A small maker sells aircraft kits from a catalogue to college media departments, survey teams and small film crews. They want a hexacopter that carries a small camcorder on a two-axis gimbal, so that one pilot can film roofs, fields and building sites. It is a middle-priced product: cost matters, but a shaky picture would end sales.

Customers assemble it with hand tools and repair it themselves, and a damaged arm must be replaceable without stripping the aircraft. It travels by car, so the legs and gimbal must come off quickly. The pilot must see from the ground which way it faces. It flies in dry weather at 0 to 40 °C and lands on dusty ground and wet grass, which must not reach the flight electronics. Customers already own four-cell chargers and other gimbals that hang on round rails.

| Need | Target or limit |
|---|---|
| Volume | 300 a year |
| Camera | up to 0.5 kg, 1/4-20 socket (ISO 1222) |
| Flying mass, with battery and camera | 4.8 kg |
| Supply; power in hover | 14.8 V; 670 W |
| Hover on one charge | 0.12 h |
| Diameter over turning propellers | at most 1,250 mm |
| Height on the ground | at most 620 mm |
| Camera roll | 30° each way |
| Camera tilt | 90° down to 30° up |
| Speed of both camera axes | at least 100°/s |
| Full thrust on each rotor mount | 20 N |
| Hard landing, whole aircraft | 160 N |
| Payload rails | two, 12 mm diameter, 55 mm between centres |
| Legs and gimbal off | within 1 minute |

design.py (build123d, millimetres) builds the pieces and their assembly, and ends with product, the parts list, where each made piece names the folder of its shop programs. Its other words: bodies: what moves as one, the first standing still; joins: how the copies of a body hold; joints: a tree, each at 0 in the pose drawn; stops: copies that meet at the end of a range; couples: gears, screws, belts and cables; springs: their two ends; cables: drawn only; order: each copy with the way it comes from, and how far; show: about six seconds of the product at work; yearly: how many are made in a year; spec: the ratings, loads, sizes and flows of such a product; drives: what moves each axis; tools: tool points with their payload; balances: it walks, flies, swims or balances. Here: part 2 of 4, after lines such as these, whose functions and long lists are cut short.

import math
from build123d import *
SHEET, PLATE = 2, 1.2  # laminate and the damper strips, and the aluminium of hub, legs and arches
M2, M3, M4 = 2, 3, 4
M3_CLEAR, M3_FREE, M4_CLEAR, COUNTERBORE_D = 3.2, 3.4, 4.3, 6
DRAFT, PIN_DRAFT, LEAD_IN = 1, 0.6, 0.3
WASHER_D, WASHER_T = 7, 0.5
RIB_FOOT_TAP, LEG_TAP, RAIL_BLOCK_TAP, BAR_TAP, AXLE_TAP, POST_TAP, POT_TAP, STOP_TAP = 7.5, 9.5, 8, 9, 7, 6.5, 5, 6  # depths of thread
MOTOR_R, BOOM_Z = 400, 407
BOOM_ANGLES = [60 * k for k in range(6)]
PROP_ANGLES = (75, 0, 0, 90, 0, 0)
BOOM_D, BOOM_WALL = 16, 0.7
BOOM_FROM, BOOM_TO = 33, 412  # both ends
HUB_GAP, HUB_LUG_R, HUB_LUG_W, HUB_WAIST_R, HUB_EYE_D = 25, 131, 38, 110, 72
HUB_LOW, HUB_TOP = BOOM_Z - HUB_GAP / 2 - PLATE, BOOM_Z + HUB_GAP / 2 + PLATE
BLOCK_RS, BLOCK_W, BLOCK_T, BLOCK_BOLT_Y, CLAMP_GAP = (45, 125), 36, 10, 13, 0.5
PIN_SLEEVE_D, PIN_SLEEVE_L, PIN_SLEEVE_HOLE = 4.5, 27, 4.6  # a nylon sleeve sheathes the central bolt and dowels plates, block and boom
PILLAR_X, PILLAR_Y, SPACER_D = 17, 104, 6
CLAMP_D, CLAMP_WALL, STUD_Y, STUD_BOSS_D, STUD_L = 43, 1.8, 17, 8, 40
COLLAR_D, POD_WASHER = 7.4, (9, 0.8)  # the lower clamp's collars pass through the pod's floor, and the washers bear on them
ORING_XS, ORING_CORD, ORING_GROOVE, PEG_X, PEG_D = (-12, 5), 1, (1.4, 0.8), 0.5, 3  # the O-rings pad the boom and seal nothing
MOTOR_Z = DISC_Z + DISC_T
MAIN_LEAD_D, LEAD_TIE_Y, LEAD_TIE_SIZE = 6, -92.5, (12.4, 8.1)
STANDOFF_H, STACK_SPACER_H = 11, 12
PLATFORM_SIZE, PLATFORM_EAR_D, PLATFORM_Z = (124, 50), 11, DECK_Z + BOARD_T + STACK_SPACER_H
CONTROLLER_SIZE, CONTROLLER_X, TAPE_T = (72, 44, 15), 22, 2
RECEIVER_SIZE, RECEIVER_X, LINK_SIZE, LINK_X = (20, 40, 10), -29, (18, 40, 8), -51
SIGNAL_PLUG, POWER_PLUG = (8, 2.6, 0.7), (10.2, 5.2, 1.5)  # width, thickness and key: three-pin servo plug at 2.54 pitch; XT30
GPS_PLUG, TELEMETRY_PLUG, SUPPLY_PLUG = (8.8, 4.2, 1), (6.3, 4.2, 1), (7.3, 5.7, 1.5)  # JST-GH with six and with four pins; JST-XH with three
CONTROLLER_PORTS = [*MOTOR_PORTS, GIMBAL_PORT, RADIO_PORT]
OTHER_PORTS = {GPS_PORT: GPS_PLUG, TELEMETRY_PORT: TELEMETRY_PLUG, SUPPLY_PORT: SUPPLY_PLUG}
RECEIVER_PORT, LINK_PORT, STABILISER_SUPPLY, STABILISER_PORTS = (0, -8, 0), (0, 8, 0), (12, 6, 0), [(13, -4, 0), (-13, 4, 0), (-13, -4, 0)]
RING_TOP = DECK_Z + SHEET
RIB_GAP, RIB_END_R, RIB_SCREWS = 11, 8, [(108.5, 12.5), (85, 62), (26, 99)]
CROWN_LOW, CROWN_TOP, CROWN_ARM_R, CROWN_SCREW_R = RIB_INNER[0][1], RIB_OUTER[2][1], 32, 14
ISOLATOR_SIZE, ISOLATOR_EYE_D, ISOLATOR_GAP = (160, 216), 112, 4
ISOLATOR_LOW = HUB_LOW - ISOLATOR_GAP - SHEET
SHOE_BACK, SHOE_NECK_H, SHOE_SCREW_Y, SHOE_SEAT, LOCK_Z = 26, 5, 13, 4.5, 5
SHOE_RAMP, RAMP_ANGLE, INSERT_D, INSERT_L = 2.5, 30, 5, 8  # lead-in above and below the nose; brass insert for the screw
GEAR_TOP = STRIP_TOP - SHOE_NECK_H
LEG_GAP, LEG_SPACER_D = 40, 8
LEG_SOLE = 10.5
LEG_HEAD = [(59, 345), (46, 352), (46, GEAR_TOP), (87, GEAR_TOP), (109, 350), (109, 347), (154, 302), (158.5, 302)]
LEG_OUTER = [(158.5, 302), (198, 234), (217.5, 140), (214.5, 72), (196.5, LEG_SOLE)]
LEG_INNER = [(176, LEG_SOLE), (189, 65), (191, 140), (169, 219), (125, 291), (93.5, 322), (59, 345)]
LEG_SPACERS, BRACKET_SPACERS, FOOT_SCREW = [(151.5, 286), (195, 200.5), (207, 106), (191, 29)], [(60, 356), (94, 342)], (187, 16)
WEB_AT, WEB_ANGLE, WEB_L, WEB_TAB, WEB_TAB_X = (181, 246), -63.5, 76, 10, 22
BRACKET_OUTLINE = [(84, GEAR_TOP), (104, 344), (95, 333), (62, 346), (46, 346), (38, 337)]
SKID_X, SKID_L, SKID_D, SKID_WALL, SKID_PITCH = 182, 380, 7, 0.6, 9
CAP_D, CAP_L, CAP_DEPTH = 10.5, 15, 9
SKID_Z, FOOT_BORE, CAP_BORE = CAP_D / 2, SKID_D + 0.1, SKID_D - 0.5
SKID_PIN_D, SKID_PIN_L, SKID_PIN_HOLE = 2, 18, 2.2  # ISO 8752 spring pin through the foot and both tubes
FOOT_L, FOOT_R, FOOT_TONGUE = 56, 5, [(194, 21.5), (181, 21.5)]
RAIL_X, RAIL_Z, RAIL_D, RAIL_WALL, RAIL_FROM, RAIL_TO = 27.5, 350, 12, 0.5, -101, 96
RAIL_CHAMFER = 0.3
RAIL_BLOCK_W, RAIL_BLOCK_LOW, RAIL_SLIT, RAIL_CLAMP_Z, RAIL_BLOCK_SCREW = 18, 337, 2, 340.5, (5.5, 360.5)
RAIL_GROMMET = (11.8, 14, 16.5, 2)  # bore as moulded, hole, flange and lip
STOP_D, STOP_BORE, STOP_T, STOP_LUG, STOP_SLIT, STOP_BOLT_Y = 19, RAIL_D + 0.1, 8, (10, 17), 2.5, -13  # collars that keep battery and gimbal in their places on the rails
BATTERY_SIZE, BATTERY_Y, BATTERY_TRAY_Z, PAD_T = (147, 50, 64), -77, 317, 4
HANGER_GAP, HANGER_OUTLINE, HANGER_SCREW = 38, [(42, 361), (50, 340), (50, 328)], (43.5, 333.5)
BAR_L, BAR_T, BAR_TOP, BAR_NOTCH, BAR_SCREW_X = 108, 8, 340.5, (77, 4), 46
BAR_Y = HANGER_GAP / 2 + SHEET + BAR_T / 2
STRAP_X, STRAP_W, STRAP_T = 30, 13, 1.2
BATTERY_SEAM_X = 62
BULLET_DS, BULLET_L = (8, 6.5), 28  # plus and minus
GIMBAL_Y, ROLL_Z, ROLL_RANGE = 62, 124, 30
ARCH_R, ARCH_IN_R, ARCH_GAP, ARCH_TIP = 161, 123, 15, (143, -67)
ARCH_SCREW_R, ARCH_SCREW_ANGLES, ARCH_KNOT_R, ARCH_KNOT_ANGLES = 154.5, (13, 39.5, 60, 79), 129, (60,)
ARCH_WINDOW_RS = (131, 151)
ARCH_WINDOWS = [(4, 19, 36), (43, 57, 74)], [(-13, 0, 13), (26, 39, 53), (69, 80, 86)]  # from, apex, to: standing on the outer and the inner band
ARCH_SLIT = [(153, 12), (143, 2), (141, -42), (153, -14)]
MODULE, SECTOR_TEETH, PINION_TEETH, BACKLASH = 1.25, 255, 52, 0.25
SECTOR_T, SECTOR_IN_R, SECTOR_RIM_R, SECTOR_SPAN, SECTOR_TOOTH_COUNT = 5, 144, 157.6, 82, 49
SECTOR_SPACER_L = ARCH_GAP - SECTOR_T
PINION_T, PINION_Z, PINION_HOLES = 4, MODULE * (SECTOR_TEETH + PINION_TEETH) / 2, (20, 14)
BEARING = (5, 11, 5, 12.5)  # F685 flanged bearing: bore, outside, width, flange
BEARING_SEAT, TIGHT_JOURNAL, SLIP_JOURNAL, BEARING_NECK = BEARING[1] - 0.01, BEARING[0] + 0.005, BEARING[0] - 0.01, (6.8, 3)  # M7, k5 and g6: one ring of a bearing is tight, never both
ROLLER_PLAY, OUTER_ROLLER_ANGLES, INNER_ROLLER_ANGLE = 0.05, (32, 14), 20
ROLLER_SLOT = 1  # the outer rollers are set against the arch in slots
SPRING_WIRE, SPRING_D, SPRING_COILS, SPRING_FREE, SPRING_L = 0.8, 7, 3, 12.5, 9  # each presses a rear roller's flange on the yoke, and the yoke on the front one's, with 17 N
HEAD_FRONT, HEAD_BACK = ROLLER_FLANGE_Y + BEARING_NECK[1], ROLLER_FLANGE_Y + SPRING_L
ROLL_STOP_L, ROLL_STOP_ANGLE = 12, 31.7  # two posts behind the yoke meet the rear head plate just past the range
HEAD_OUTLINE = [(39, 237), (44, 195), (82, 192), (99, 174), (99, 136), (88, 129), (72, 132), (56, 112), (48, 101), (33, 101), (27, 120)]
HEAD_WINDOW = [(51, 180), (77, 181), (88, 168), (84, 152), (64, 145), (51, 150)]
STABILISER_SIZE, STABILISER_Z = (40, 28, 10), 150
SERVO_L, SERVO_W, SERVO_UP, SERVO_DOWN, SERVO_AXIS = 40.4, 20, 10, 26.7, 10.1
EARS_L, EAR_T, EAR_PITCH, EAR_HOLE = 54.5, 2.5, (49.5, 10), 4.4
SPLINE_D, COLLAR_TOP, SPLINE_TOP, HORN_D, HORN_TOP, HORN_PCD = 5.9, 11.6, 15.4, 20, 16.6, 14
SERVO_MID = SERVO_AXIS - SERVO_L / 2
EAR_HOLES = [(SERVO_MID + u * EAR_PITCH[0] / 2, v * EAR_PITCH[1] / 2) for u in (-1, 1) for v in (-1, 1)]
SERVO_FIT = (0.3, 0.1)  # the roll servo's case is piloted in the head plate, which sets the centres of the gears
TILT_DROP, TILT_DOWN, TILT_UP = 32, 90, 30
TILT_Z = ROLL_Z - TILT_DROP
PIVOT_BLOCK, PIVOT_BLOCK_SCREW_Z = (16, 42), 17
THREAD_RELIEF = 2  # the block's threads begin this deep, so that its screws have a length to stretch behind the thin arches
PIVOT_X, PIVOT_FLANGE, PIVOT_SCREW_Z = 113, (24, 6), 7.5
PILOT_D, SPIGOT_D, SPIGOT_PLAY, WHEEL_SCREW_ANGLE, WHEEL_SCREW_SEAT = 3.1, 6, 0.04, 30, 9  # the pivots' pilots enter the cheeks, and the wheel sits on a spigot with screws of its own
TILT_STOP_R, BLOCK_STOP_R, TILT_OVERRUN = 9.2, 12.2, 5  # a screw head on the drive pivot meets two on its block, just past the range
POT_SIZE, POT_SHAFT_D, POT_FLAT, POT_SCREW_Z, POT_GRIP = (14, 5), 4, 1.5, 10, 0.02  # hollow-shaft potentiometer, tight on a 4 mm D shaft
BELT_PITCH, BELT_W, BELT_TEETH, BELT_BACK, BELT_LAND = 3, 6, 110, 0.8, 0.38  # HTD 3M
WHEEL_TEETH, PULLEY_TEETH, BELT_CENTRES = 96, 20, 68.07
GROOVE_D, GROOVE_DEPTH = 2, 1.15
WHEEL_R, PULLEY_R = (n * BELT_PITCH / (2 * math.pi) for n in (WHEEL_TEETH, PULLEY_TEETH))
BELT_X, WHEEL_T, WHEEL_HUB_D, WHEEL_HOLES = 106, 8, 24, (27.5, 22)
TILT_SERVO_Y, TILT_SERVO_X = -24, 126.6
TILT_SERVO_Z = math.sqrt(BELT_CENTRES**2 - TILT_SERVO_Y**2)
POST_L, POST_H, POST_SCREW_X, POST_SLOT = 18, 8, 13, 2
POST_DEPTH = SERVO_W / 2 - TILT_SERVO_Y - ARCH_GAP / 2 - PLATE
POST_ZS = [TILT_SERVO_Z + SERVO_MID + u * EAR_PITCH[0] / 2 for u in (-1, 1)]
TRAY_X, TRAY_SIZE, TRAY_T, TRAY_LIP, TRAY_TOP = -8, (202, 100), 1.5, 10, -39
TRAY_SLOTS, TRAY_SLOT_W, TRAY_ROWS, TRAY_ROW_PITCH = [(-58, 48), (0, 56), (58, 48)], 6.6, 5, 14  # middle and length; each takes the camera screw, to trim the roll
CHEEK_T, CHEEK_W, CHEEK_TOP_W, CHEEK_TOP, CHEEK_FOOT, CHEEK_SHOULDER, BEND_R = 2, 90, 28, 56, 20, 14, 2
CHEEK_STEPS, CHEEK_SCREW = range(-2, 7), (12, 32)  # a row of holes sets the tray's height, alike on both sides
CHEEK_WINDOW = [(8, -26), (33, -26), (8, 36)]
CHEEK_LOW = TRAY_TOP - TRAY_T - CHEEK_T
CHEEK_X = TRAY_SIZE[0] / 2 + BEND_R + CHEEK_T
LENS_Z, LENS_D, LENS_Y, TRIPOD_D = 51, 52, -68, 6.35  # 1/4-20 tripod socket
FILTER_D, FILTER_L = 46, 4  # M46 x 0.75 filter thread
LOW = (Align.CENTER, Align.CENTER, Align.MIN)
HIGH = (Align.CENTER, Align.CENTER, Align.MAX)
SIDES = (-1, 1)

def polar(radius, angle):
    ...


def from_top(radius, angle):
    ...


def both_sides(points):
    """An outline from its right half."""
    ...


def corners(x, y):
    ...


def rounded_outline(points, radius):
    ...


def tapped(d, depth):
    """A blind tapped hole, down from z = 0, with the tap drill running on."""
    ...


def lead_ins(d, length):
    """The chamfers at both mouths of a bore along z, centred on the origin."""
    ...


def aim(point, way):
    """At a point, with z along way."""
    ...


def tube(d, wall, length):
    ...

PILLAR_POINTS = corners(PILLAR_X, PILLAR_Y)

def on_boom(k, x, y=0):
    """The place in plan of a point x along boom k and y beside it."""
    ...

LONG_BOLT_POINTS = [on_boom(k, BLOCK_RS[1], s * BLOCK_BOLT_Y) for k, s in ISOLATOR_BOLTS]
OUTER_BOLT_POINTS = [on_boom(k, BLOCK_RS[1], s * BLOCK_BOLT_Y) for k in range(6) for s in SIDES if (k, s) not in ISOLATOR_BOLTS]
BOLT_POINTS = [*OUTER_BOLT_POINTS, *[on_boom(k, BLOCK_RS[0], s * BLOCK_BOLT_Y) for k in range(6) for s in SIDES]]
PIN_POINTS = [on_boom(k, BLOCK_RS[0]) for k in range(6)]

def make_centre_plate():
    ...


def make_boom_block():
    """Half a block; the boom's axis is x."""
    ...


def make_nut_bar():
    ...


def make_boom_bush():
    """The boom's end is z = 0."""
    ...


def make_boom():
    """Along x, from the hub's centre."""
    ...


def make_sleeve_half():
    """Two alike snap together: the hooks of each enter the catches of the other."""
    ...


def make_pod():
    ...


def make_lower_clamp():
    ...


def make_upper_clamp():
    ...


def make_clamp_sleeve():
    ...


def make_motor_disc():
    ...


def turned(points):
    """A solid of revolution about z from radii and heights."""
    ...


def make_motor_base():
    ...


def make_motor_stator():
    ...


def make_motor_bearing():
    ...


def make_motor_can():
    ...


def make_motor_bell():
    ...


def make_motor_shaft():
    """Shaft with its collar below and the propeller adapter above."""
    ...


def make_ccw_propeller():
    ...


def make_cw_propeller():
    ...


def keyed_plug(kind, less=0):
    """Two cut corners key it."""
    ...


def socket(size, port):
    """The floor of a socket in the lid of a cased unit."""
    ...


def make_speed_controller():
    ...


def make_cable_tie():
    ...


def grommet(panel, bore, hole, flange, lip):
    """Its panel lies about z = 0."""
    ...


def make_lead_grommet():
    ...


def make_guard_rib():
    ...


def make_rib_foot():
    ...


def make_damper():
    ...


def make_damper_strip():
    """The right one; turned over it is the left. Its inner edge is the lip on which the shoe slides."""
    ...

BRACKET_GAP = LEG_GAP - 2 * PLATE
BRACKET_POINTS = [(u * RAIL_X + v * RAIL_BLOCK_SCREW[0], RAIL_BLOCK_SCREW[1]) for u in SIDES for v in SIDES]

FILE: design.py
def make_leg_plate():
    with BuildPart() as leg:
        with BuildSketch():
            with BuildLine():
                Polyline(*LEG_HEAD)
                for line in (LEG_OUTER, LEG_INNER):
                    for k in range(0, len(line) - 1, 2):
                        ThreePointArc(*line[k:k + 3])
                Line(LEG_OUTER[-1], LEG_INNER[0])
            make_face()
            with Locations(Location(WEB_AT, WEB_ANGLE)), Locations((-WEB_TAB_X, 0), (WEB_TAB_X, 0)):
                SlotCenterToCenter(WEB_TAB, SHEET + 0.2, mode=Mode.SUBTRACT)
        extrude(amount=PLATE, dir=(0, 0, 1))
        with Locations(*LEG_SPACERS, *BRACKET_SPACERS, FOOT_SCREW):
            Hole(M3_CLEAR / 2)
    return leg.part


def make_leg_web():
    with BuildPart() as web:
        with BuildSketch():
            Rectangle(WEB_L, LEG_GAP)
            with Locations((-WEB_TAB_X, 0), (WEB_TAB_X, 0)):
                Rectangle(WEB_TAB, LEG_GAP + 2 * PLATE)
            with Locations(*corners(WEB_TAB_X - WEB_TAB / 2 - 1.1, LEG_GAP / 2), *corners(WEB_TAB_X + WEB_TAB / 2 + 1.1, LEG_GAP / 2)):
                Circle(1.1, mode=Mode.SUBTRACT)  # cutter reliefs
            with GridLocations(24, 0, 3, 1):
                add(rounded_outline([(-10, -13), (11, 0), (-10, 13)], 2.5), mode=Mode.SUBTRACT)
        extrude(amount=SHEET)
    return web.part


def make_cross_bracket():
    with BuildPart() as bracket:
        with BuildSketch():
            add(rounded_outline(both_sides(BRACKET_OUTLINE), 3))
            with Locations((0, RAIL_Z)):
                SlotOverall(24, 12, mode=Mode.SUBTRACT)
        extrude(amount=PLATE)
        with Locations((-RAIL_X, RAIL_Z), (RAIL_X, RAIL_Z)):
            Hole(RAIL_D / 2 + 0.2)
        with Locations(*BRACKET_POINTS, *both_sides(BRACKET_SPACERS)):
            Hole(M3_CLEAR / 2)
    return bracket.part


def make_rail_block():
    """A slit clamp; the rail's axis is z, up is y."""
    top, low = GEAR_TOP - RAIL_Z, RAIL_BLOCK_LOW - RAIL_Z
    with BuildPart() as block:
        with BuildSketch():
            with Locations((0, (top + low) / 2)):
                Rectangle(RAIL_BLOCK_W, top - low)
            Circle(RAIL_D / 2, mode=Mode.SUBTRACT)
            Rectangle(RAIL_SLIT, -low, align=(Align.CENTER, Align.MAX), mode=Mode.SUBTRACT)
        extrude(amount=BRACKET_GAP / 2, both=True)
        add(lead_ins(RAIL_D, BRACKET_GAP), mode=Mode.SUBTRACT)
        with Locations(*[aim((v * RAIL_BLOCK_SCREW[0], RAIL_BLOCK_SCREW[1] - RAIL_Z, s * BRACKET_GAP / 2), (0, 0, s)) for v in SIDES for s in SIDES]):
            add(tapped(M3, RAIL_BLOCK_TAP), mode=Mode.SUBTRACT)
        with Locations(*[aim((0, top, s * SHOE_SCREW_Y), (0, 1, 0)) for s in SIDES]):
            Cylinder(M3 / 2, top, align=HIGH, mode=Mode.SUBTRACT)  # tapped through into the bore
        with Locations(aim((0, RAIL_CLAMP_Z - RAIL_Z, 0), (1, 0, 0))):
            Hole(M3_CLEAR / 2)
    return block.part


def leg_spacer(length):
    with BuildPart() as spacer:
        Cylinder(LEG_SPACER_D / 2, length, align=LOW)
        chamfer(spacer.edges().filter_by(GeomType.CIRCLE), LEAD_IN)
        with Locations(Pos(0, 0, length), Rot(180, 0, 0)):
            add(tapped(M3, LEG_TAP), mode=Mode.SUBTRACT)
    return spacer.part


def make_leg_spacer():
    return leg_spacer(LEG_GAP)


def make_bracket_spacer():
    return leg_spacer(BRACKET_GAP)


def make_foot():
    """The skid's axis is z, up is y; the leg plates stand on its shoulders."""
    with BuildPart() as foot:
        with BuildSketch():
            with Locations((0, (LEG_SOLE - SKID_Z - FOOT_R) / 2)):
                RectangleRounded(SKID_PITCH + 2 * FOOT_R, LEG_SOLE - SKID_Z + FOOT_R, 4.5)
        extrude(amount=FOOT_L / 2, both=True)
        with BuildSketch() as middle:
            half = SKID_PITCH / 2 + FOOT_R
            Polygon((-half, 3), (-half, -FOOT_R), (half, -FOOT_R), (half, 3), *[(x - SKID_X, z - SKID_Z) for x, z in FOOT_TONGUE], align=None)
            fillet(middle.vertices().group_by(Axis.Y)[0], 4.5)
        extrude(amount=LEG_GAP / 2, both=True)
        with Locations((-SKID_PITCH / 2, 0), (SKID_PITCH / 2, 0)):
            Hole(FOOT_BORE / 2)
            add(lead_ins(FOOT_BORE, FOOT_L), mode=Mode.SUBTRACT)
        with Locations(*[aim((FOOT_SCREW[0] - SKID_X, FOOT_SCREW[1] - SKID_Z, s * LEG_GAP / 2), (0, 0, s)) for s in SIDES]):
            add(tapped(M3, LEG_TAP), mode=Mode.SUBTRACT)
        with Locations(aim((0, 0, 0), (1, 0, 0))):
            Hole(SKID_PIN_D / 2)
    return foot.part


def make_skid_tube():
    with BuildPart() as skid:
        add(tube(SKID_D, SKID_WALL, SKID_L))
        with Locations(aim((0, 0, SKID_L / 2), (1, 0, 0))):
            Hole(SKID_PIN_HOLE / 2)
    return skid.part


def make_skid_pin():
    with BuildPart() as pin:
        Cylinder(SKID_PIN_D / 2, SKID_PIN_L)
        chamfer(pin.edges().filter_by(GeomType.CIRCLE), 0.45, 0.2)
        Hole(0.3 * SKID_PIN_D)
        with Locations((0, -SKID_PIN_D / 2)):
            Box(0.24, SKID_PIN_D, SKID_PIN_L, mode=Mode.SUBTRACT)
    return pin.part


def make_rail():
    with BuildPart() as rail:
        add(tube(RAIL_D, RAIL_WALL, RAIL_TO - RAIL_FROM))
        chamfer(rail.edges().filter_by(GeomType.CIRCLE).group_by(SortBy.RADIUS)[-1], RAIL_CHAMFER)
    return rail.part


def make_skid_cap():
    with BuildPart() as lobe:
        Cylinder(CAP_D / 2, CAP_L, align=LOW, rotation=(0, 0, 90))
        fillet(lobe.edges().group_by(Axis.Z)[-1], 4.2)
    with BuildPart() as cap:
        with Locations((-SKID_PITCH / 2, 0), (SKID_PITCH / 2, 0)):
            add(lobe.part)
            Cylinder(CAP_BORE / 2, CAP_DEPTH, align=LOW, mode=Mode.SUBTRACT)
    return cap.part


def make_rail_grommet():
    return grommet(SHEET, *RAIL_GROMMET)


def make_rail_stop():
    """A slit collar; the rail's axis is z, up is y."""
    hanging = (Align.CENTER, Align.MAX)
    with BuildPart() as stop:
        with BuildSketch() as outline:
            Circle(STOP_D / 2)
            Rectangle(*STOP_LUG, align=hanging)
            fillet(outline.vertices().filter_by(lambda v: v.Y < -1), 1.2)
            Circle(STOP_BORE / 2, mode=Mode.SUBTRACT)
            Rectangle(STOP_SLIT, STOP_LUG[1], align=hanging, mode=Mode.SUBTRACT)
        extrude(amount=STOP_T)
        with Locations(aim((0, STOP_BOLT_Y, STOP_T / 2), (1, 0, 0))):
            Hole(M3_CLEAR / 2)
    return stop.part


# ---- Battery

BAR_LOW = BATTERY_TRAY_Z + SHEET
BATTERY_TOP = BATTERY_TRAY_Z - PAD_T


def make_hanger_plate():
    with BuildPart() as hanger:
        with BuildSketch():
            add(rounded_outline(both_sides(HANGER_OUTLINE), 3))
            with Locations((0, RAIL_Z)):
                add(rounded_outline([(-8, -8), (12, 0), (-8, 8)], 1.5), mode=Mode.SUBTRACT)
        extrude(amount=SHEET)
        with Locations((-RAIL_X, RAIL_Z), (RAIL_X, RAIL_Z)):
            Hole(RAIL_GROMMET[1] / 2)
        with Locations(*both_sides([HANGER_SCREW])):
            Hole(M3_CLEAR / 2)
    return hanger.part


def make_hanger_bar():
    half, notch = BAR_L / 2, BAR_NOTCH[0] / 2
    with BuildPart() as bar:
        with BuildSketch():
            add(rounded_outline(both_sides([(half - 4, BAR_TOP), (half, BAR_TOP - 7), (half, BAR_LOW + 6), (half - 3, BAR_LOW), (notch + 2, BAR_LOW), (notch, BAR_LOW + BAR_NOTCH[1])]), 2.5))
        extrude(amount=BAR_T)
        with Locations(*both_sides([HANGER_SCREW])):
            Hole(M3_CLEAR / 2)
        with Locations(*[aim((s * BAR_SCREW_X, BAR_LOW, BAR_T / 2), (0, -1, 0)) for s in SIDES]):
            add(tapped(M3, BAR_TAP), mode=Mode.SUBTRACT)
    return bar.part


def make_battery_tray():
    width = 2 * BAR_Y + BAR_T
    with BuildPart() as tray:
        with BuildSketch():
            RectangleRounded(BATTERY_SIZE[0], width, 5)
            with Locations(*corners(STRAP_X, BATTERY_SIZE[1] / 2 + 5)):
                RectangleRounded(STRAP_W + 4, 10, 1.5, mode=Mode.SUBTRACT)  # the straps lie here
            with Locations((-56, 0), (0, 0), (56, 0)):
                RectangleRounded(22, 24, 5, mode=Mode.SUBTRACT)
        extrude(amount=SHEET)
        with Locations(*corners(BAR_SCREW_X, BAR_Y)):
            Hole(M3_CLEAR / 2)
    return tray.part


def make_battery_pad():
    with BuildPart() as pad:  # keeps the cells off the screw heads
        with BuildSketch():
            RectangleRounded(BATTERY_SIZE[0] - 10, BATTERY_SIZE[1], 4)
        extrude(amount=PAD_T)
    return pad.part


def make_battery():
    with BuildPart() as battery:
        Box(*BATTERY_SIZE, align=HIGH)
        fillet(battery.edges().filter_by(Axis.Y), 9)
        fillet(battery.faces().filter_by(Axis.Y).edges(), 3)
        for s in SIDES:
            with BuildSketch(Plane.YZ.offset(s * BATTERY_SEAM_X)):
                with Locations((0, -BATTERY_SIZE[2] / 2)):
                    Rectangle(BATTERY_SIZE[1] + 2, BATTERY_SIZE[2] + 2)
                    RectangleRounded(BATTERY_SIZE[1] - 1, BATTERY_SIZE[2] - 1, 2.5, mode=Mode.SUBTRACT)
            extrude(amount=0.5, both=True, mode=Mode.SUBTRACT)  # seams of the wrap at its end caps
    return battery.part


def make_battery_strap():
    _, width, height = BATTERY_SIZE
    inside = height + PAD_T + SHEET
    with BuildPart() as strap:
        with BuildSketch(Plane.YZ):
            with Locations((0, inside / 2 - height)):
                RectangleRounded(width + 2 * STRAP_T, inside + 2 * STRAP_T, 2)
                Rectangle(width, inside, mode=Mode.SUBTRACT)
        extrude(amount=STRAP_W / 2, both=True)
        with Locations((0, -12, -height - STRAP_T)):
            Box(STRAP_W + 4, 12, 4, align=HIGH)  # buckle
    return strap.part


# ---- Gimbal

ARCH_POINTS = [from_top(ARCH_SCREW_R, s * a) for s in SIDES for a in ARCH_SCREW_ANGLES]
KNOT_POINTS = [from_top(ARCH_KNOT_R, s * a) for s in SIDES for a in ARCH_KNOT_ANGLES]
PIVOT_BLOCK_POINTS = [(s * (ARCH_IN_R + PIVOT_BLOCK[0] / 2), v * PIVOT_BLOCK_SCREW_Z - TILT_DROP) for s in SIDES for v in SIDES]
POST_POINTS = [(TILT_SERVO_X + POST_SCREW_X, z - TILT_DROP) for z in POST_ZS]
ROLLER_RS = (ARCH_R + BEARING[1] / 2 + ROLLER_PLAY, ARCH_IN_R - BEARING[1] / 2 - ROLLER_PLAY)
INNER_ROLLER_POINTS = [from_top(ROLLER_RS[1], s * INNER_ROLLER_ANGLE) for s in SIDES]
ROLLER_POINTS = [*[from_top(ROLLER_RS[0], s * a) for a in OUTER_ROLLER_ANGLES for s in SIDES], *INNER_ROLLER_POINTS]
ROLLERS = len(ROLLER_POINTS)
ROLL_EAR_POINTS = [(-x, PINION_Z + y) for x, y in EAR_HOLES]


def arch_window(base_r, apex_r, start, apex, end):
    with BuildSketch() as window:
        with BuildLine():
            ThreePointArc(from_top(base_r, start), from_top(base_r, (start + end) / 2), from_top(base_r, end))
            Polyline(from_top(base_r, end), from_top(apex_r, apex), from_top(base_r, start))
        make_face()
        fillet(window.vertices(), 1.6)
    return window.sketch


def make_arch():
    inner, outer = ARCH_WINDOW_RS
    with BuildPart() as arch:
        with BuildSketch() as outline:
            with BuildLine():
                ThreePointArc((-ARCH_R, 0), (0, ARCH_R), (ARCH_R, 0))
                ThreePointArc((-ARCH_IN_R, 0), (0, ARCH_IN_R), (ARCH_IN_R, 0))
                for s in SIDES:
                    TangentArc((s * ARCH_R, 0), (s * ARCH_TIP[0], ARCH_TIP[1]), tangent=(0, -1))
                    Polyline((s * ARCH_TIP[0], ARCH_TIP[1]), (s * ARCH_IN_R, ARCH_TIP[1]), (s * ARCH_IN_R, 0))
            make_face()
            fillet(outline.vertices().group_by(Axis.Y)[0], 4)
            for s in SIDES:
                for start, apex, end in ARCH_WINDOWS[0]:
                    shorter = 6 if s > 0 and end > 60 else 0  # room for the servo post
                    add(arch_window(outer, inner + 3, s * start, s * apex, s * (end - shorter)), mode=Mode.SUBTRACT)
                for start, apex, end in ARCH_WINDOWS[1]:
                    if apex or s > 0:
                        add(arch_window(inner, outer - 4, s * start, s * apex, s * end), mode=Mode.SUBTRACT)
                add(rounded_outline([(s * (x + (2 if s > 0 and x < 145 and y > 0 else 0)), y) for x, y in ARCH_SLIT], 1.6), mode=Mode.SUBTRACT)
            with Locations(*POST_POINTS):
                SlotCenterToCenter(POST_SLOT, M3_CLEAR, rotation=90, mode=Mode.SUBTRACT)  # to tension the belt
        extrude(amount=PLATE, dir=(0, 0, 1))
        with Locations(*ARCH_POINTS, *KNOT_POINTS, *PIVOT_BLOCK_POINTS):
            Hole(M3_CLEAR / 2)
    return arch.part


def tooth_gap(teeth):
    """The gap between two involute teeth of 20 degrees, centred on +x."""
    pitch_r = MODULE * teeth / 2
    base_r = pitch_r * math.cos(math.radians(20))
    involute = lambda r: math.tan(math.acos(base_r / r)) - math.acos(base_r / r)
    half = lambda r: math.degrees((math.pi * MODULE + BACKLASH) / (4 * pitch_r) + involute(r) - involute(pitch_r))
    radii = (pitch_r - 1.25 * MODULE, pitch_r, pitch_r + 1.2 * MODULE)
    with BuildSketch() as gap:
        with BuildLine():
            for s in SIDES:
                ThreePointArc(*[polar(r, s * half(r)) for r in radii])
            for r in radii[::2]:
                Line(polar(r, -half(r)), polar(r, half(r)))
        make_face()
    return gap.sketch


def sector_blank():
    step = 360 / SECTOR_TEETH
    with BuildPart() as blank:
        for radius, span in ((SECTOR_RIM_R, SECTOR_SPAN), (MODULE * (SECTOR_TEETH / 2 + 1), step * (SECTOR_TOOTH_COUNT + 1) / 2)):
            with BuildSketch():
                with BuildLine():
                    for r in (SECTOR_IN_R, radius):
                        ThreePointArc(from_top(r, -span), from_top(r, 0), from_top(r, span))
                    for s in SIDES:
                        Line(from_top(SECTOR_IN_R, s * span), from_top(radius, s * span))
                make_face()
            extrude(amount=SECTOR_T, dir=(0, 0, 1))
        with Locations(*ARCH_POINTS):
            Hole(M3_CLEAR / 2)
    return blank.part


def make_roll_sector():
    step = 360 / SECTOR_TEETH
    with BuildPart() as sector:
        add(sector_blank())
        with BuildSketch():
            with PolarLocations(0, SECTOR_TOOTH_COUNT + 2, 90 - step * (SECTOR_TOOTH_COUNT + 1) / 2, step * (SECTOR_TOOTH_COUNT + 2)):
                add(tooth_gap(SECTOR_TEETH))
        extrude(amount=SECTOR_T, dir=(0, 0, 1), mode=Mode.SUBTRACT)
    return sector.part


def pinion_blank():
    with BuildPart() as blank:
        Cylinder(MODULE * (PINION_TEETH / 2 + 1), PINION_T, align=LOW)
        Hole(3)
        with PolarLocations(HORN_PCD / 2, 4):
            Hole(M3_CLEAR / 2)
        with PolarLocations(PINION_HOLES[0], 6):
            Hole(PINION_HOLES[1] / 2)
    return blank.part


def make_roll_pinion():
    with BuildPart() as pinion:
        add(pinion_blank())
        with BuildSketch():
            with PolarLocations(0, PINION_TEETH, 180 / PINION_TEETH):
                add(tooth_gap(PINION_TEETH))
        extrude(amount=PINION_T, dir=(0, 0, 1), mode=Mode.SUBTRACT)
    return pinion.part


def make_head_plate():
    with BuildPart() as head:
        with BuildSketch():
            add(rounded_outline(both_sides(HEAD_OUTLINE), 5))
            for s in SIDES:
                add(rounded_outline([(s * x, y) for x, y in HEAD_WINDOW], 4), mode=Mode.SUBTRACT)
            with Locations((-SERVO_MID, PINION_Z)):
                RectangleRounded(SERVO_L + SERVO_FIT[0], SERVO_W + SERVO_FIT[1], 1.2, mode=Mode.SUBTRACT)
            for angle in OUTER_ROLLER_ANGLES:
                with PolarLocations(ROLLER_RS[0], 2, 90 - angle, 4 * angle):
                    SlotCenterToCenter(ROLLER_SLOT, M3_CLEAR, mode=Mode.SUBTRACT)
        extrude(amount=SHEET)
        with Locations(*[(s * RAIL_X, RAIL_Z - ROLL_Z) for s in SIDES]):
            Hole(RAIL_GROMMET[1] / 2)
        with Locations(*INNER_ROLLER_POINTS, *ROLL_EAR_POINTS):
            Hole(M3_CLEAR / 2)
    return head.part


AXLE_L = HEAD_FRONT + HEAD_BACK


def axle_profile():
    """Radii and heights from the front head plate: shoulder, tight seat, and the journal on which the rear roller slides."""
    neck, tight, slip, seat_end = BEARING_NECK[0] / 2, TIGHT_JOURNAL / 2, SLIP_JOURNAL / 2, BEARING_NECK[1] + BEARING[2]
    return [(neck, 0), (neck, BEARING_NECK[1]), (tight, BEARING_NECK[1]), (tight, seat_end), (slip, seat_end + 1), (slip, AXLE_L - LEAD_IN), (slip - LEAD_IN, AXLE_L)]


def make_roller_axle():
    """It also spaces the two head plates."""
    with BuildPart() as axle:
        add(turned([(0, 0), *axle_profile(), (0, AXLE_L)]))
        with Locations(Pos(0, 0, AXLE_L), Rot(180, 0, 0)):
            add(tapped(M3, AXLE_TAP), mode=Mode.SUBTRACT)
    return axle.part


def make_roller_spring():
    return tube(SPRING_D, SPRING_WIRE, SPRING_L)


def race(play):
    bore, outside, width, _ = BEARING
    land, balls, half = bore / 2 + 0.16 * (outside - bore) + play, (bore + outside) / 4 + 0.8 + play, 0.8 + play
    return [(land, width / 2 - half), (balls, width / 2 - half), (balls, width / 2 + half), (land, width / 2 + half)]


def inner_ring():
    bore, _, width, _ = BEARING
    land = race(0)[0][0]
    return turned([(bore / 2, 0), (land, 0), *race(0), (land, width), (bore / 2, width)])


def outer_ring(flanged=True):
    """With its flange on z = 0."""
    _, outside, width, flange = BEARING
    track, r = race(0.03), outside / 2
    inside = track[0][0]
    foot = [(flange / 2, 0), (flange / 2, 1), (r, 1)] if flanged else [(r, 0)]
    return turned([(inside, 0.2), (r - 0.7, 0.2), (r - 0.7, 0), *foot, (r, width), (r - 0.7, width), (r - 0.7, width - 0.2), (inside, width - 0.2), *reversed(track)])

def make_servo_case():
    with BuildPart() as case:
        with Locations((SERVO_MID, 0, (SERVO_UP - SERVO_DOWN) / 2)):
            Box(SERVO_L, SERVO_W, SERVO_UP + SERVO_DOWN)
        fillet(case.edges().filter_by(Axis.Z), 1)
        for z in (4.5, -3, -17.5):  # seams between lid, heat sink and floor
            with BuildSketch(Plane.XY.offset(z)):
                with Locations((SERVO_MID, 0)):
                    Rectangle(SERVO_L + 1, SERVO_W + 1)
                    RectangleRounded(SERVO_L - 0.8, SERVO_W - 0.8, 0.6, mode=Mode.SUBTRACT)
            extrude(amount=0.5, mode=Mode.SUBTRACT)
        with BuildSketch():
            with Locations((SERVO_MID, 0)):
                RectangleRounded(EARS_L, SERVO_W, 1.6)
            with Locations(*EAR_HOLES):
                Circle(EAR_HOLE / 2, mode=Mode.SUBTRACT)
        extrude(amount=EAR_T)
        Cylinder(6.5, COLLAR_TOP, align=LOW)
        with Locations((0, 0, COLLAR_TOP)):
            Hole(SPLINE_D / 2 + 0.03, 6)
    return case.part


def make_servo_output():
    with BuildPart() as output:
        with Locations((0, 0, SPLINE_TOP)):
            Cylinder(SPLINE_D / 2, SPLINE_TOP - COLLAR_TOP + 6, align=HIGH)
            Hole(M3 / 2, 6)
    return output.part


def make_servo_horn_output():
    """The output with its round aluminium horn."""
    with BuildPart() as output:
        with Locations((0, 0, HORN_TOP)):
            Cylinder(SPLINE_D / 2, HORN_TOP - COLLAR_TOP + 6, align=HIGH)
            Cylinder(HORN_D / 2, 4.2, align=HIGH)
            Cylinder(2.95, 2, align=LOW)  # pilot
        with PolarLocations(HORN_PCD / 2, 4):
            Hole(M3 / 2)
    return output.part


def groove_circle(pitch_r):
    """The radius on which the centres of a pulley's grooves lie."""
    return pitch_r - BELT_LAND - GROOVE_DEPTH + GROOVE_D / 2


PULLEY_LOW = COLLAR_TOP + 0.5
PULLEY_MID = TILT_SERVO_X - BELT_X
BELT_ANGLE = math.degrees(math.atan2(TILT_SERVO_Z, TILT_SERVO_Y))
BELT_LEAN = math.asin((WHEEL_R - PULLEY_R) / BELT_CENTRES)
BELT_RUN = BELT_CENTRES * math.cos(BELT_LEAN)


def make_servo_pulley():
    with BuildPart() as pulley:
        with BuildSketch(Plane.XY.offset(PULLEY_MID - WHEEL_T / 2)):
            Circle(PULLEY_R - BELT_LAND)
            with PolarLocations(groove_circle(PULLEY_R), PULLEY_TEETH):
                Circle(GROOVE_D / 2, mode=Mode.SUBTRACT)
        extrude(amount=WHEEL_T)
        with Locations(*[(0, 0, PULLEY_MID + s * (WHEEL_T + 1) / 2) for s in SIDES]):
            Cylinder(PULLEY_R + 2, 1)
        with Locations((0, 0, PULLEY_LOW)):
            Cylinder(6, PULLEY_MID - PULLEY_LOW, align=LOW)
        Cylinder(SPLINE_D / 2, SPLINE_TOP, align=LOW, mode=Mode.SUBTRACT)  # splined
        with Locations((0, 0, SPLINE_TOP + 3)):
            Cylinder(3.2, 10, align=LOW, mode=Mode.SUBTRACT)
        Hole(M3_CLEAR / 2)
    return pulley.part


def belt_point(s, h):
    """s along the belt from the back of the wheel, h outside the pitch line; the wheel is at the origin, the pulley on +x."""
    side, s = (1, s) if s <= BELT_PITCH * BELT_TEETH / 2 else (-1, BELT_PITCH * BELT_TEETH - s)
    wrap = WHEEL_R * (math.pi / 2 + BELT_LEAN)
    if s < wrap:
        x, y = polar(WHEEL_R + h, 180 - math.degrees(s / WHEEL_R))
    elif s < wrap + BELT_RUN:
        x, y = polar(WHEEL_R + h, 90 - math.degrees(BELT_LEAN))
        x, y = x + (s - wrap) * math.cos(BELT_LEAN), y - (s - wrap) * math.sin(BELT_LEAN)
    else:
        x, y = polar(PULLEY_R + h, 90 - math.degrees(BELT_LEAN + (s - wrap - BELT_RUN) / PULLEY_R))
        x += BELT_CENTRES
    return x, side * y


def make_belt():
    length = BELT_PITCH * BELT_TEETH
    wrap = WHEEL_R * (math.pi / 2 + BELT_LEAN)
    back = [belt_point(s, BELT_BACK) for s in (length - wrap, 0, wrap, wrap + BELT_RUN, length / 2, length - wrap - BELT_RUN)]
    with BuildPart() as belt:
        with BuildSketch():
            with BuildLine():
                ThreePointArc(*back[:3])
                Line(back[2], back[3])
                ThreePointArc(*back[3:])
                Line(back[5], back[0])
            make_face()
            with BuildLine():
                for k in range(BELT_TEETH):
                    start, tip, end, following = (belt_point((k * BELT_PITCH + u) % length, -BELT_LAND - h) for u, h in ((-0.9, -0.02), (0, 1.1), (0.9, -0.02), (BELT_PITCH - 0.9, -0.02)))
                    ThreePointArc(start, tip, end)
                    Line(end, following)
            make_face(mode=Mode.SUBTRACT)
        extrude(amount=BELT_W / 2, both=True)
    return belt.part


WHEEL_FROM = TRAY_X + CHEEK_X
WHEEL_L, WHEEL_RIM_FROM = PIVOT_X - WHEEL_FROM, BELT_X - WHEEL_T / 2 - WHEEL_FROM
WHEEL_PHASE = BELT_ANGLE % (360 / WHEEL_TEETH)
WHEEL_SCREW_POINTS = [polar(PIVOT_SCREW_Z, WHEEL_SCREW_ANGLE + a) for a in (0, 180)]
CHEEK_SCREW_POINTS = [(0, s * PIVOT_SCREW_Z) for s in SIDES]
TILT_STOP_POINT = polar(TILT_STOP_R, (TILT_UP - TILT_DOWN) / 2)


def wheel_blank():
    with BuildPart() as wheel:
        with BuildSketch(Plane.XY.offset(WHEEL_RIM_FROM)):
            Circle(WHEEL_R - BELT_LAND)
            with PolarLocations(WHEEL_HOLES[0], 6):
                Circle(WHEEL_HOLES[1] / 2, mode=Mode.SUBTRACT)
        extrude(amount=WHEEL_T)
        Cylinder(WHEEL_HUB_D / 2, WHEEL_L, align=LOW)
        Hole(SPIGOT_D / 2)
        with Locations(*CHEEK_SCREW_POINTS, *WHEEL_SCREW_POINTS):
            Hole(M3_CLEAR / 2)
        with Locations(*WHEEL_SCREW_POINTS):
            Cylinder(COUNTERBORE_D / 2, WHEEL_SCREW_SEAT, align=LOW, mode=Mode.SUBTRACT)
    return wheel.part


def make_tilt_wheel():
    """Its axis is z, from the cheek outward; up is y."""
    with BuildPart() as wheel:
        add(wheel_blank())
        with PolarLocations(groove_circle(WHEEL_R), WHEEL_TEETH, WHEEL_PHASE):
            Hole(GROOVE_D / 2)
    return wheel.part


POT_FROM = ARCH_IN_R + PIVOT_BLOCK[0] - PIVOT_X
POT_FLAT_FROM = POT_FROM + 0.3


def pivot_profile(drives):
    """Radii and heights from the flange outward."""
    flange, neck, journal, shaft = PIVOT_FLANGE[0] / 2, BEARING_NECK[0] / 2, SLIP_JOURNAL / 2, POT_SHAFT_D / 2
    a, b = PIVOT_FLANGE[1], PIVOT_FLANGE[1] + BEARING_NECK[1]
    c = POT_FROM if drives else b + BEARING[2] + 1
    end = [(shaft, c + POT_SIZE[1] - LEAD_IN), (shaft - LEAD_IN, c + POT_SIZE[1])] if drives else []
    return [(flange, 0), (flange, a), (neck, a), (neck, b), (journal, b), (journal, c - 0.5), (shaft, c), *end]


def pilot_profile(drives):
    """Radii and heights from the cheek's pilot to the flange."""
    pilot, spigot, tip = PILOT_D / 2, (SPIGOT_D - SPIGOT_PLAY) / 2, -CHEEK_T - WHEEL_L * drives
    rest = [(pilot, 0.2 - WHEEL_L), (spigot - LEAD_IN, 0.2 - WHEEL_L), (spigot, 0.2 + LEAD_IN - WHEEL_L), (spigot, 0)] if drives else [(pilot, 0)]
    return [(pilot - LEAD_IN, tip), (pilot, tip + LEAD_IN), *rest]


def pivot_holes(drives):
    return [*CHEEK_SCREW_POINTS, *WHEEL_SCREW_POINTS, TILT_STOP_POINT] if drives else CHEEK_SCREW_POINTS


def pivot(drives):
    profile = [*pilot_profile(drives), *pivot_profile(drives)]
    with BuildPart() as pin:
        add(turned([(0, profile[0][1]), *profile, (0, profile[-1][1])]))
        with Locations(*pivot_holes(drives)):
            Hole(M3 / 2)
        if drives:
            with Locations((0, POT_FLAT, POT_FLAT_FROM)):
                Box(6, 2, 8, align=(Align.CENTER, Align.MIN, Align.MIN), mode=Mode.SUBTRACT)
    return pin.part


def make_idle_pivot():
    return pivot(False)


def make_drive_pivot():
    return pivot(True)


def make_pivot_block():
    """The tilt axis is z, from the inner face outward; up is y."""
    with BuildPart() as block:
        with BuildSketch():
            RectangleRounded(ARCH_GAP, PIVOT_BLOCK[1], 1)
        extrude(amount=PIVOT_BLOCK[0])
        Hole(BEARING_SEAT / 2)
        chamfer(block.edges().filter_by(GeomType.CIRCLE).filter_by(lambda e: e.radius > 5), LEAD_IN)
        with Locations(*[Pos(0, s * BLOCK_STOP_R) * Rot(180, 0, 0) for s in SIDES]):
            add(tapped(M3, STOP_TAP), mode=Mode.SUBTRACT)
        with Locations(*[aim((0, s * PIVOT_BLOCK_SCREW_Z, PIVOT_BLOCK[0] / 2), (1, 0, 0)) for s in SIDES]):
            Hole(M3 / 2)
        with Locations(*[aim((v * ARCH_GAP / 2, s * PIVOT_BLOCK_SCREW_Z, PIVOT_BLOCK[0] / 2), (v, 0, 0)) for v in SIDES for s in SIDES]):
            Hole(M3_CLEAR / 2, THREAD_RELIEF)
        with Locations(*[(0, s * POT_SCREW_Z, PIVOT_BLOCK[0]) for s in SIDES]):
            add(tapped(M2, POT_TAP), mode=Mode.SUBTRACT)
    return block.part


def make_pot_case():
    with BuildPart() as case:
        Cylinder(POT_SIZE[0] / 2, POT_SIZE[1], align=LOW)
        with BuildSketch():
            SlotCenterToCenter(2 * POT_SCREW_Z, 6, rotation=90)
        extrude(amount=2)
        Hole(3)
        with Locations((0, 0, 0.6)):
            Cylinder(4.1, POT_SIZE[1] - 1.2, align=LOW, mode=Mode.SUBTRACT)
        with Locations((0, -POT_SCREW_Z), (0, POT_SCREW_Z)):
            Hole(1.1)
    return case.part


def make_pot_rotor():
    with BuildPart() as rotor:
        with BuildSketch(Plane.XY.offset(0.65)):
            Circle(4)
            Circle(POT_SHAFT_D / 2 - POT_GRIP, mode=Mode.SUBTRACT)
            with Locations((0, POT_FLAT - POT_GRIP)):
                Rectangle(3, 1, align=(Align.CENTER, Align.MIN))
        extrude(amount=POT_SIZE[1] - 1.3)
    return rotor.part


def make_servo_post():
    """The ears lie on x = 0, the arch on y = 0."""
    with BuildPart() as post:
        Box(POST_L, POST_DEPTH, POST_H, align=(Align.MIN, Align.MAX, Align.CENTER))
        with Locations(*[aim((0, SERVO_W / 2 - POST_DEPTH + s * EAR_PITCH[1] / 2, 0), (-1, 0, 0)) for s in SIDES]):
            add(tapped(M3, POST_TAP), mode=Mode.SUBTRACT)
        with Locations(aim((POST_SCREW_X, 0, 0), (0, 1, 0))):
            Hole(M3_CLEAR / 2)
    return post.part


TRAY_POINTS = corners(CHEEK_X - CHEEK_SCREW[0], CHEEK_SCREW[1])


def tray_openings():
    with BuildSketch() as openings:
        for x, length in TRAY_SLOTS:
            with Locations((x, 0)), GridLocations(0, TRAY_ROW_PITCH, 1, TRAY_ROWS):
                SlotOverall(length, TRAY_SLOT_W)
        with Locations(*TRAY_POINTS):
            Circle(M3_FREE / 2)
    return openings.sketch


def make_camera_tray():
    """Its top is z = 0; a lip is turned down in front and behind."""
    length, width = TRAY_SIZE
    with BuildPart() as tray:
        with BuildSketch(Plane.YZ):
            with Locations((0, -20)):
                RectangleRounded(width, 40, BEND_R + TRAY_T)
                RectangleRounded(width - 2 * TRAY_T, 40 - 2 * TRAY_T, BEND_R, mode=Mode.SUBTRACT)
            Rectangle(width, TRAY_LIP, align=(Align.CENTER, Align.MAX), mode=Mode.INTERSECT)
        extrude(amount=length / 2, both=True)
        extrude(tray_openings(), amount=-TRAY_T, mode=Mode.SUBTRACT)
    return tray.part


def cheek_face(low):
    """The upright part, from the height low; the tilt axis is the origin."""
    with BuildSketch() as face:
        with BuildLine():
            Polyline(*both_sides([(CHEEK_W / 2, low), (CHEEK_W / 2, CHEEK_LOW + CHEEK_SHOULDER), (CHEEK_TOP_W / 2, CHEEK_TOP)]), close=True)
        make_face()
        fillet([v for v in face.vertices() if v.Y > CHEEK_LOW + 10], 8)
        with Locations(*[(0, k * PIVOT_SCREW_Z) for k in CHEEK_STEPS]):
            Circle(M3_CLEAR / 2, mode=Mode.SUBTRACT)  # to balance the camera
        for s in SIDES:
            add(rounded_outline([(s * x, y) for x, y in CHEEK_WINDOW], 2.5), mode=Mode.SUBTRACT)
    return face.sketch


def make_cheek():
    """Its outer face is x = 0, its foot points to -x, the tilt axis is x."""
    bend = BEND_R + CHEEK_T
    with BuildPart() as cheek:
        with BuildSketch(Plane.XZ):
            with Locations((-30, CHEEK_LOW + 30)):
                RectangleRounded(60, 60, bend)
                RectangleRounded(60 - 2 * CHEEK_T, 60 - 2 * CHEEK_T, BEND_R, mode=Mode.SUBTRACT)
            with Locations((0, CHEEK_LOW)):
                Rectangle(CHEEK_FOOT, bend, align=(Align.MAX, Align.MIN), mode=Mode.INTERSECT)
        extrude(amount=CHEEK_W / 2, both=True)
        extrude(Plane.YZ * cheek_face(CHEEK_LOW + bend), amount=CHEEK_T, dir=(-1, 0, 0))
        with Locations(*[(-CHEEK_SCREW[0], s * CHEEK_SCREW[1]) for s in SIDES]):
            Hole(M3_FREE / 2)
    return cheek.part


# ---- Camcorder (bought): it stands on its tripod socket


def rounded_box(size, radius):
    with BuildPart() as box:
        Box(*size)
        fillet(box.edges(), radius)
    return box.part


def camcorder_body():
    with BuildPart() as body:
        for y, left, right, top, radius in ((-56, -34, 20, 74, 11), (-44, -39, 22, 79, 13), (0, -41, 22, 80, 14), (40, -40, 22, 76, 13), (52, -36, 20, 70, 11)):
            with BuildSketch(Plane.XZ.offset(-y)):
                with Locations(((left + right) / 2, top / 2)):
                    RectangleRounded(right - left, top, radius)
        loft(ruled=True)
        with Locations(aim((0, LENS_Y + 6, LENS_Z), (0, 1, 0))):
            Cylinder(LENS_D / 2 + 1.5, 46, align=LOW)  # lens barrel
            Cylinder(FILTER_D / 2, FILTER_L, align=LOW, mode=Mode.SUBTRACT)
        for centre, size, radius in (((0, -36, 78), (30, 40, 12), 5), ((-25, 14, 80), (15, 26, 10), 4), ((0, 50, 68), (22, 36, 18), 6), ((-8, 56, 28), (34, 24, 44), 4), ((0, -54, 13), (32, 16, 18), 3),
                                     ((23, -48, 14), (13, 14, 13), 4), ((-32, -51, 9), (26, 14, 12), 3)):
            with Locations(centre):  # microphone, zoom lever, viewfinder, battery, chin, sensor window, strap lug
                add(rounded_box(size, radius))
        Cylinder(TRIPOD_D / 2, 6, align=LOW, mode=Mode.SUBTRACT)
    return body.part


def camcorder_screen():
    with BuildPart() as screen:
        with BuildSketch(Plane.XZ.offset(50)):
            with BuildLine():
                Line((18, 8), (18, 74))
                ThreePointArc((18, 74), (35, 42), (18, 8))
            make_face()
        extrude(amount=-86)
    return screen.part


def make_camcorder_lens_ring():
    r = LENS_D / 2
    return turned([(r, 0), (r, 4.5), (r - 1.5, 6), (r - 4, 6), (r - 5, 4), (r - 5, -FILTER_L), (FILTER_D / 2, -FILTER_L), (FILTER_D / 2, 0)])


def make_camcorder_lens():
    r = LENS_D / 2 - 5
    return turned([(0, -FILTER_L), (r, -FILTER_L), (r, 4), (r - 3, 3.5), (r - 4, 2), (r - 8, 1.5), (r - 9, 0.8), (6, 1.8), (0, 2.2)])


def camcorder_strap():
    with BuildPart() as strap:
        with BuildSketch(Plane.XY.offset(12)):
            with BuildLine():
                ThreePointArc((-34, -56), (-64, -4), (-36, 52))
                Line((-36, 52), (-36, 48))
                ThreePointArc((-36, 48), (-59, -4), (-34, -52))
                Line((-34, -52), (-34, -56))
            make_face()
        extrude(amount=36, dir=(0, 0, 1))
        with Locations(*[(-45, y, 25) for y in (-56, 52)]):
            Box(50, 36, 30, align=LOW, mode=Mode.SUBTRACT)  # it narrows to its two ends
    return strap.part


def make_camcorder():
    with BuildPart() as camcorder:
        add(camcorder_body())
        add(camcorder_screen())
        add(camcorder_strap())
    return camcorder.part


# ---- Standard parts

HEADS = {"ISO4762": {2: (3.8, 2, 1.5), 3: (5.5, 3, 2.5), 4: (7, 4, 3), TRIPOD_D: (9.5, 6.35, 4.8)}, "ISO7380": {3: (5.7, 1.65, 2), 4: (7.6, 2.2, 2.5)}}
NUTS = {3: (5.5, 2.4, 4), 5: (8, 4.7, 6.2)}


def screw(standard, d, length):
    across, high, key = HEADS[standard][d]
    r = across / 2
    head = [(r, 0.9 * high), (0.9 * r, high)] if standard == "ISO4762" else [(r, 0.15 * high), (0.8 * r, 0.62 * high), (0.45 * r, high)]
    with BuildPart() as bolt:
        add(turned([(0, -length), (0.38 * d, -length), (d / 2, 0.12 * d - length), (d / 2, 0), (r, 0), *head, (0, high)]))
        with BuildSketch(Plane.XY.offset(high)):
            RegularPolygon(key / 2, 6, major_radius=False)
        extrude(amount=-0.55 * high, mode=Mode.SUBTRACT)
    return bolt.part


def locknut(d):
    flats, hexagon, high = NUTS[d]
    with BuildPart() as nut:
        with BuildSketch():
            RegularPolygon(flats / 2, 6, major_radius=False)
        extrude(amount=hexagon)
        with Locations((0, 0, hexagon)):
            Cone(0.47 * flats, 0.4 * flats, high - hexagon, align=LOW)
        Hole(d / 2)
    return nut.part


def spacer(length, threaded=False):
    return tube(SPACER_D, (SPACER_D - (M3 if threaded else M3_CLEAR)) / 2, length)


def make_stack_spacer():
    """Male below, female above."""
    with BuildPart() as standoff:
        with BuildSketch():
            RegularPolygon(NUTS[M3][0] / 2, 6, major_radius=False)
        extrude(amount=STACK_SPACER_H)
        Cylinder(M3 / 2, 2 * M3, align=HIGH)
        with Locations((0, 0, STACK_SPACER_H)):
            Hole(M3 / 2, 2 * M3)
    return standoff.part


def make_stud():
    """A self-clinching stud; its flush head is z = 0."""
    return turned([(0, 0), (M3 / 2, 0), (M3 / 2, STUD_L - 0.12 * M3), (0.38 * M3, STUD_L), (0, STUD_L)])


def make_insert():
    with BuildPart() as insert:
        Cylinder(INSERT_D / 2, INSERT_L, align=HIGH)
        Hole(M4 / 2)
    return insert.part


def make_o_ring():
    with BuildPart() as ring:
        Torus((BOOM_D + ORING_CORD) / 2, ORING_CORD / 2)
    return ring.part


def make_battery_plug(d):
    """A mated pair of bullets in their sleeves. Both of the battery's are shrouded sockets, so they can't be joined to each other, and the plus pin is too thick for its minus."""
    end, wire, r = BULLET_L / 2, MAIN_LEAD_D / 2, d / 2 + 1
    return turned([(0, -end), (wire, -end), (r, 4 - end), (r, -0.3), (r - 0.5, 0), (r, 0.3), (r, end - 4), (wire, end), (0, end)])


def make_balance_plug():
    return rounded_box((13, 5, 12), 0.6)


# ---- Places

UP, DOWN, FRONT, BACK, LEFT, RIGHT = (0, 0, 1), (0, 0, -1), (0, -1, 0), (0, 1, 0), (-1, 0, 0), (1, 0, 0)
OVER = Rot(180, 0, 0)
SIX = range(6)


def boom_at(k, x=0, y=0, z=0):
    return Pos(0, 0, BOOM_Z) * Rot(0, 0, BOOM_ANGLES[k]) * Pos(x, y, z)


def pod_at(k, x=0, y=0, z=0):
    return boom_at(k, MOTOR_R + x, y, z)


def rotor_at(k, z=0):
    return Pos(*on_boom(k, MOTOR_R), BOOM_Z + MOTOR_Z + z) * Rot(0, 0, PROP_ANGLES[k])


def facing(side, x, y, z):
    """Upright, with its own y up and its own z toward the front (-1) or the back (1)."""
    return Location(Plane(origin=(x, y, z), x_dir=(-side, 0, 0), z_dir=(0, side, 0)))


def sideways(side, x, y=GIMBAL_Y, z=TILT_Z):
    """Upright, with its own y up and its own z toward the left (-1) or the right (1), x from the middle."""
    return Location(Plane(origin=(side * x, y, z), x_dir=(0, side, 0), z_dir=(side, 0, 0)))


def on_guard(angle, side, r, y, z):
    return Pos(0, 0, RING_TOP) * Rot(0, 0, angle) * facing(side, r, side * y, z)


def on_legs(points, y, sides=SIDES):
    return [facing(v, u * x, v * y, z) for v in sides for u in SIDES for x, z in points]


def on_gimbal(points, y, sides=SIDES):
    return [facing(v, x, GIMBAL_Y + v * y, ROLL_Z + z) for v in sides for x, z in points]


def on_hangers(points, y):
    return [facing(v, x, BATTERY_Y + v * y, z) for v in SIDES for x, z in points]


LEG_FACE, ARCH_FACE, RIB_FACE = LEG_GAP / 2 + PLATE, ARCH_GAP / 2 + PLATE, RIB_GAP / 2 + SHEET
ROLL_EARS_Y = HEAD_BACK + SHEET + EAR_T
ROLL_SERVO = facing(-1, 0, GIMBAL_Y + ROLL_EARS_Y, ROLL_Z + PINION_Z) * Rot(0, 0, 180)
TILT_SERVO = Location(Plane(origin=(TILT_SERVO_X, GIMBAL_Y + TILT_SERVO_Y, TILT_Z + TILT_SERVO_Z), x_dir=UP, z_dir=LEFT))
TRAY = Pos(TRAY_X, GIMBAL_Y, TILT_Z + TRAY_TOP)
LENS = TRAY * facing(-1, 0, LENS_Y + 6, LENS_Z)
STABILISER = facing(1, 0, GIMBAL_Y + HEAD_BACK + SHEET, ROLL_Z + STABILISER_Z)
PLATFORM_TOP = PLATFORM_Z + SHEET
CONTROLLER, RECEIVER, LINK = (Pos(x, 0, PLATFORM_TOP) for x in (CONTROLLER_X, RECEIVER_X, LINK_X))
CONTROLLER_PLUGS = {port: CONTROLLER * socket(CONTROLLER_SIZE, port) for port in (*CONTROLLER_PORTS, *OTHER_PORTS)}
RECEIVER_PLUG, LINK_PLUG = RECEIVER * socket(RECEIVER_SIZE, RECEIVER_PORT), LINK * socket(LINK_SIZE, LINK_PORT)
GIMBAL_POWER, *STABILISER_PLUGS = [STABILISER * socket(STABILISER_SIZE, port) for port in (STABILISER_SUPPLY, *STABILISER_PORTS)]
GPS_Z = RING_TOP + CROWN_TOP + SHEET
RAIL_POINTS = [(s * RAIL_X, RAIL_Z) for s in SIDES]
HEAD_FACES = ((-1, HEAD_FRONT), (1, HEAD_BACK))
DRIVE_PIVOT = sideways(1, PIVOT_X)
STOP_BESIDE = SHEET / 2 + RAIL_GROMMET[3] + STOP_T / 2  # from the middle of a plate to that of its stop
STOP_YS = [*[BATTERY_Y + v * ((HANGER_GAP + SHEET) / 2 - STOP_BESIDE) for v in SIDES], *[GIMBAL_Y + v * (y + SHEET / 2 + STOP_BESIDE) for v, y in HEAD_FACES]]
PLUGS = [((-90, -126, 354), (-0.6, 0.25, -0.76)), ((-52, -124, 332), (-0.68, 0.12, -0.72))]  # middle and direction; plugged together as for flight, and pulled apart on the ground
BALANCE_PLUG = ((-108, -70, 297), (-0.6, 0, 0.8))

if __name__ == "__main__":
    cap = {n: screw("ISO4762", M3, n) for n in (5, 8, 12, 16, 20, 25, 35, 40)}
    button = {n: screw("ISO7380", M3, n) for n in (6, 8, 10, 12, 16, 20)}
    nut, prop_nut, prop_washer, damper_screw, pot_screw = locknut(M3), locknut(5), tube(10, 2.35, 1), screw("ISO7380", M4, 8), screw("ISO4762", M2, 6)
    plate, block, boom, sleeve, pod = make_centre_plate(), make_boom_block(), make_boom(), make_sleeve_half(), make_pod()
    lower_clamp, upper_clamp, o_ring, disc, stud = make_lower_clamp(), make_upper_clamp(), make_o_ring(), make_motor_disc(), make_stud()
    base, stator, bearing, can, bell, shaft = make_motor_base(), make_motor_stator(), make_motor_bearing(), make_motor_can(), make_motor_bell(), make_motor_shaft()
    ccw, cw, esc, tie = make_ccw_propeller(), make_cw_propeller(), make_speed_controller(), make_cable_tie()
    pillar, standoff, sector_spacer, long_standoff = (spacer(length, True) for length in (HUB_GAP, STANDOFF_H, SECTOR_SPACER_L, ARCH_GAP))
    stack_spacer, rib_spacer, isolator_spacer, roll_stop = make_stack_spacer(), spacer(RIB_GAP), spacer(ISOLATOR_GAP), spacer(ROLL_STOP_L)
    nut_bar, bush, clamp_sleeve = make_nut_bar(), make_boom_bush(), make_clamp_sleeve()
    pin_sleeve, pod_washer, washer = (tube(d, (d - M3_CLEAR) / 2, length) for d, length in ((PIN_SLEEVE_D, PIN_SLEEVE_L), POD_WASHER, (WASHER_D, WASHER_T)))
    rib, rib_foot, damper, strip = make_guard_rib(), make_rib_foot(), make_damper(), make_damper_strip()
    leg, web, bracket, rail_block, rail = make_leg_plate(), make_leg_web(), make_cross_bracket(), make_rail_block(), make_rail()
    leg_post, bracket_post, foot, skid, skid_cap = make_leg_spacer(), make_bracket_spacer(), make_foot(), make_skid_tube(), make_skid_cap()
    lead_grommet, rail_stop, skid_pin = make_lead_grommet(), make_rail_stop(), make_skid_pin()
    rail_grommet, hanger, bar, strap = make_rail_grommet(), make_hanger_plate(), make_hanger_bar(), make_battery_strap()
    head, arch, axle, roller_spring, servo = make_head_plate(), make_arch(), make_roller_axle(), make_roller_spring(), make_servo_case()
    roller_in, roller_out, tilt_in, tilt_out = inner_ring(), outer_ring(), inner_ring(), outer_ring()
    pivot_block, post, cheek, signal_plug, telemetry_plug = make_pivot_block(), make_servo_post(), make_cheek(), keyed_plug(SIGNAL_PLUG), keyed_plug(TELEMETRY_PLUG)
    assembly = Compound(children=[
        *[Pos(0, 0, z) * plate for z in (HUB_LOW, HUB_TOP - PLATE)],  # Centre plate
        *[boom_at(k, r) * turn * block for turn in (OVER, Pos()) for k in SIX for r in BLOCK_RS],  # Boom block
        *[boom_at(k) * boom for k in SIX],  # Boom
        *[boom_at(k, x) * Rot(0, 90 * s, 0) * bush for k in SIX for x, s in ((BOOM_FROM, -1), (BOOM_TO, 1))],  # Boom bush
        *[Pos(*p, HUB_TOP) * cap[35] for p in BOLT_POINTS],  # Block bolt
        *[Pos(*p, HUB_LOW) * OVER * nut for p in OUTER_BOLT_POINTS],  # Block nut
        *[boom_at(k, BLOCK_RS[0], 0, HUB_LOW - BOOM_Z) * nut_bar for k in SIX],  # Nut bar
        *[Pos(*p, HUB_LOW) * pin_sleeve for p in PIN_POINTS],  # Central sleeve
        *[Pos(*p, HUB_TOP) * washer for p in PIN_POINTS],  # Central washer
        *[Pos(*p, HUB_TOP + WASHER_T) * cap[35] for p in PIN_POINTS],  # Central bolt
        *[Pos(*p, HUB_TOP) * cap[40] for p in LONG_BOLT_POINTS],  # Isolator bolt
        *[Pos(*p, ISOLATOR_LOW) * OVER * nut for p in LONG_BOLT_POINTS],  # Isolator nut
        *[Pos(*p, HUB_LOW + PLATE) * pillar for p in PILLAR_POINTS],  # Hub pillar
        *[Pos(*p, HUB_TOP) * button[8] for p in PILLAR_POINTS],  # Pillar top screw
        *[Pos(*p, ISOLATOR_LOW) * OVER * button[12] for p in PILLAR_POINTS],  # Pillar bottom screw
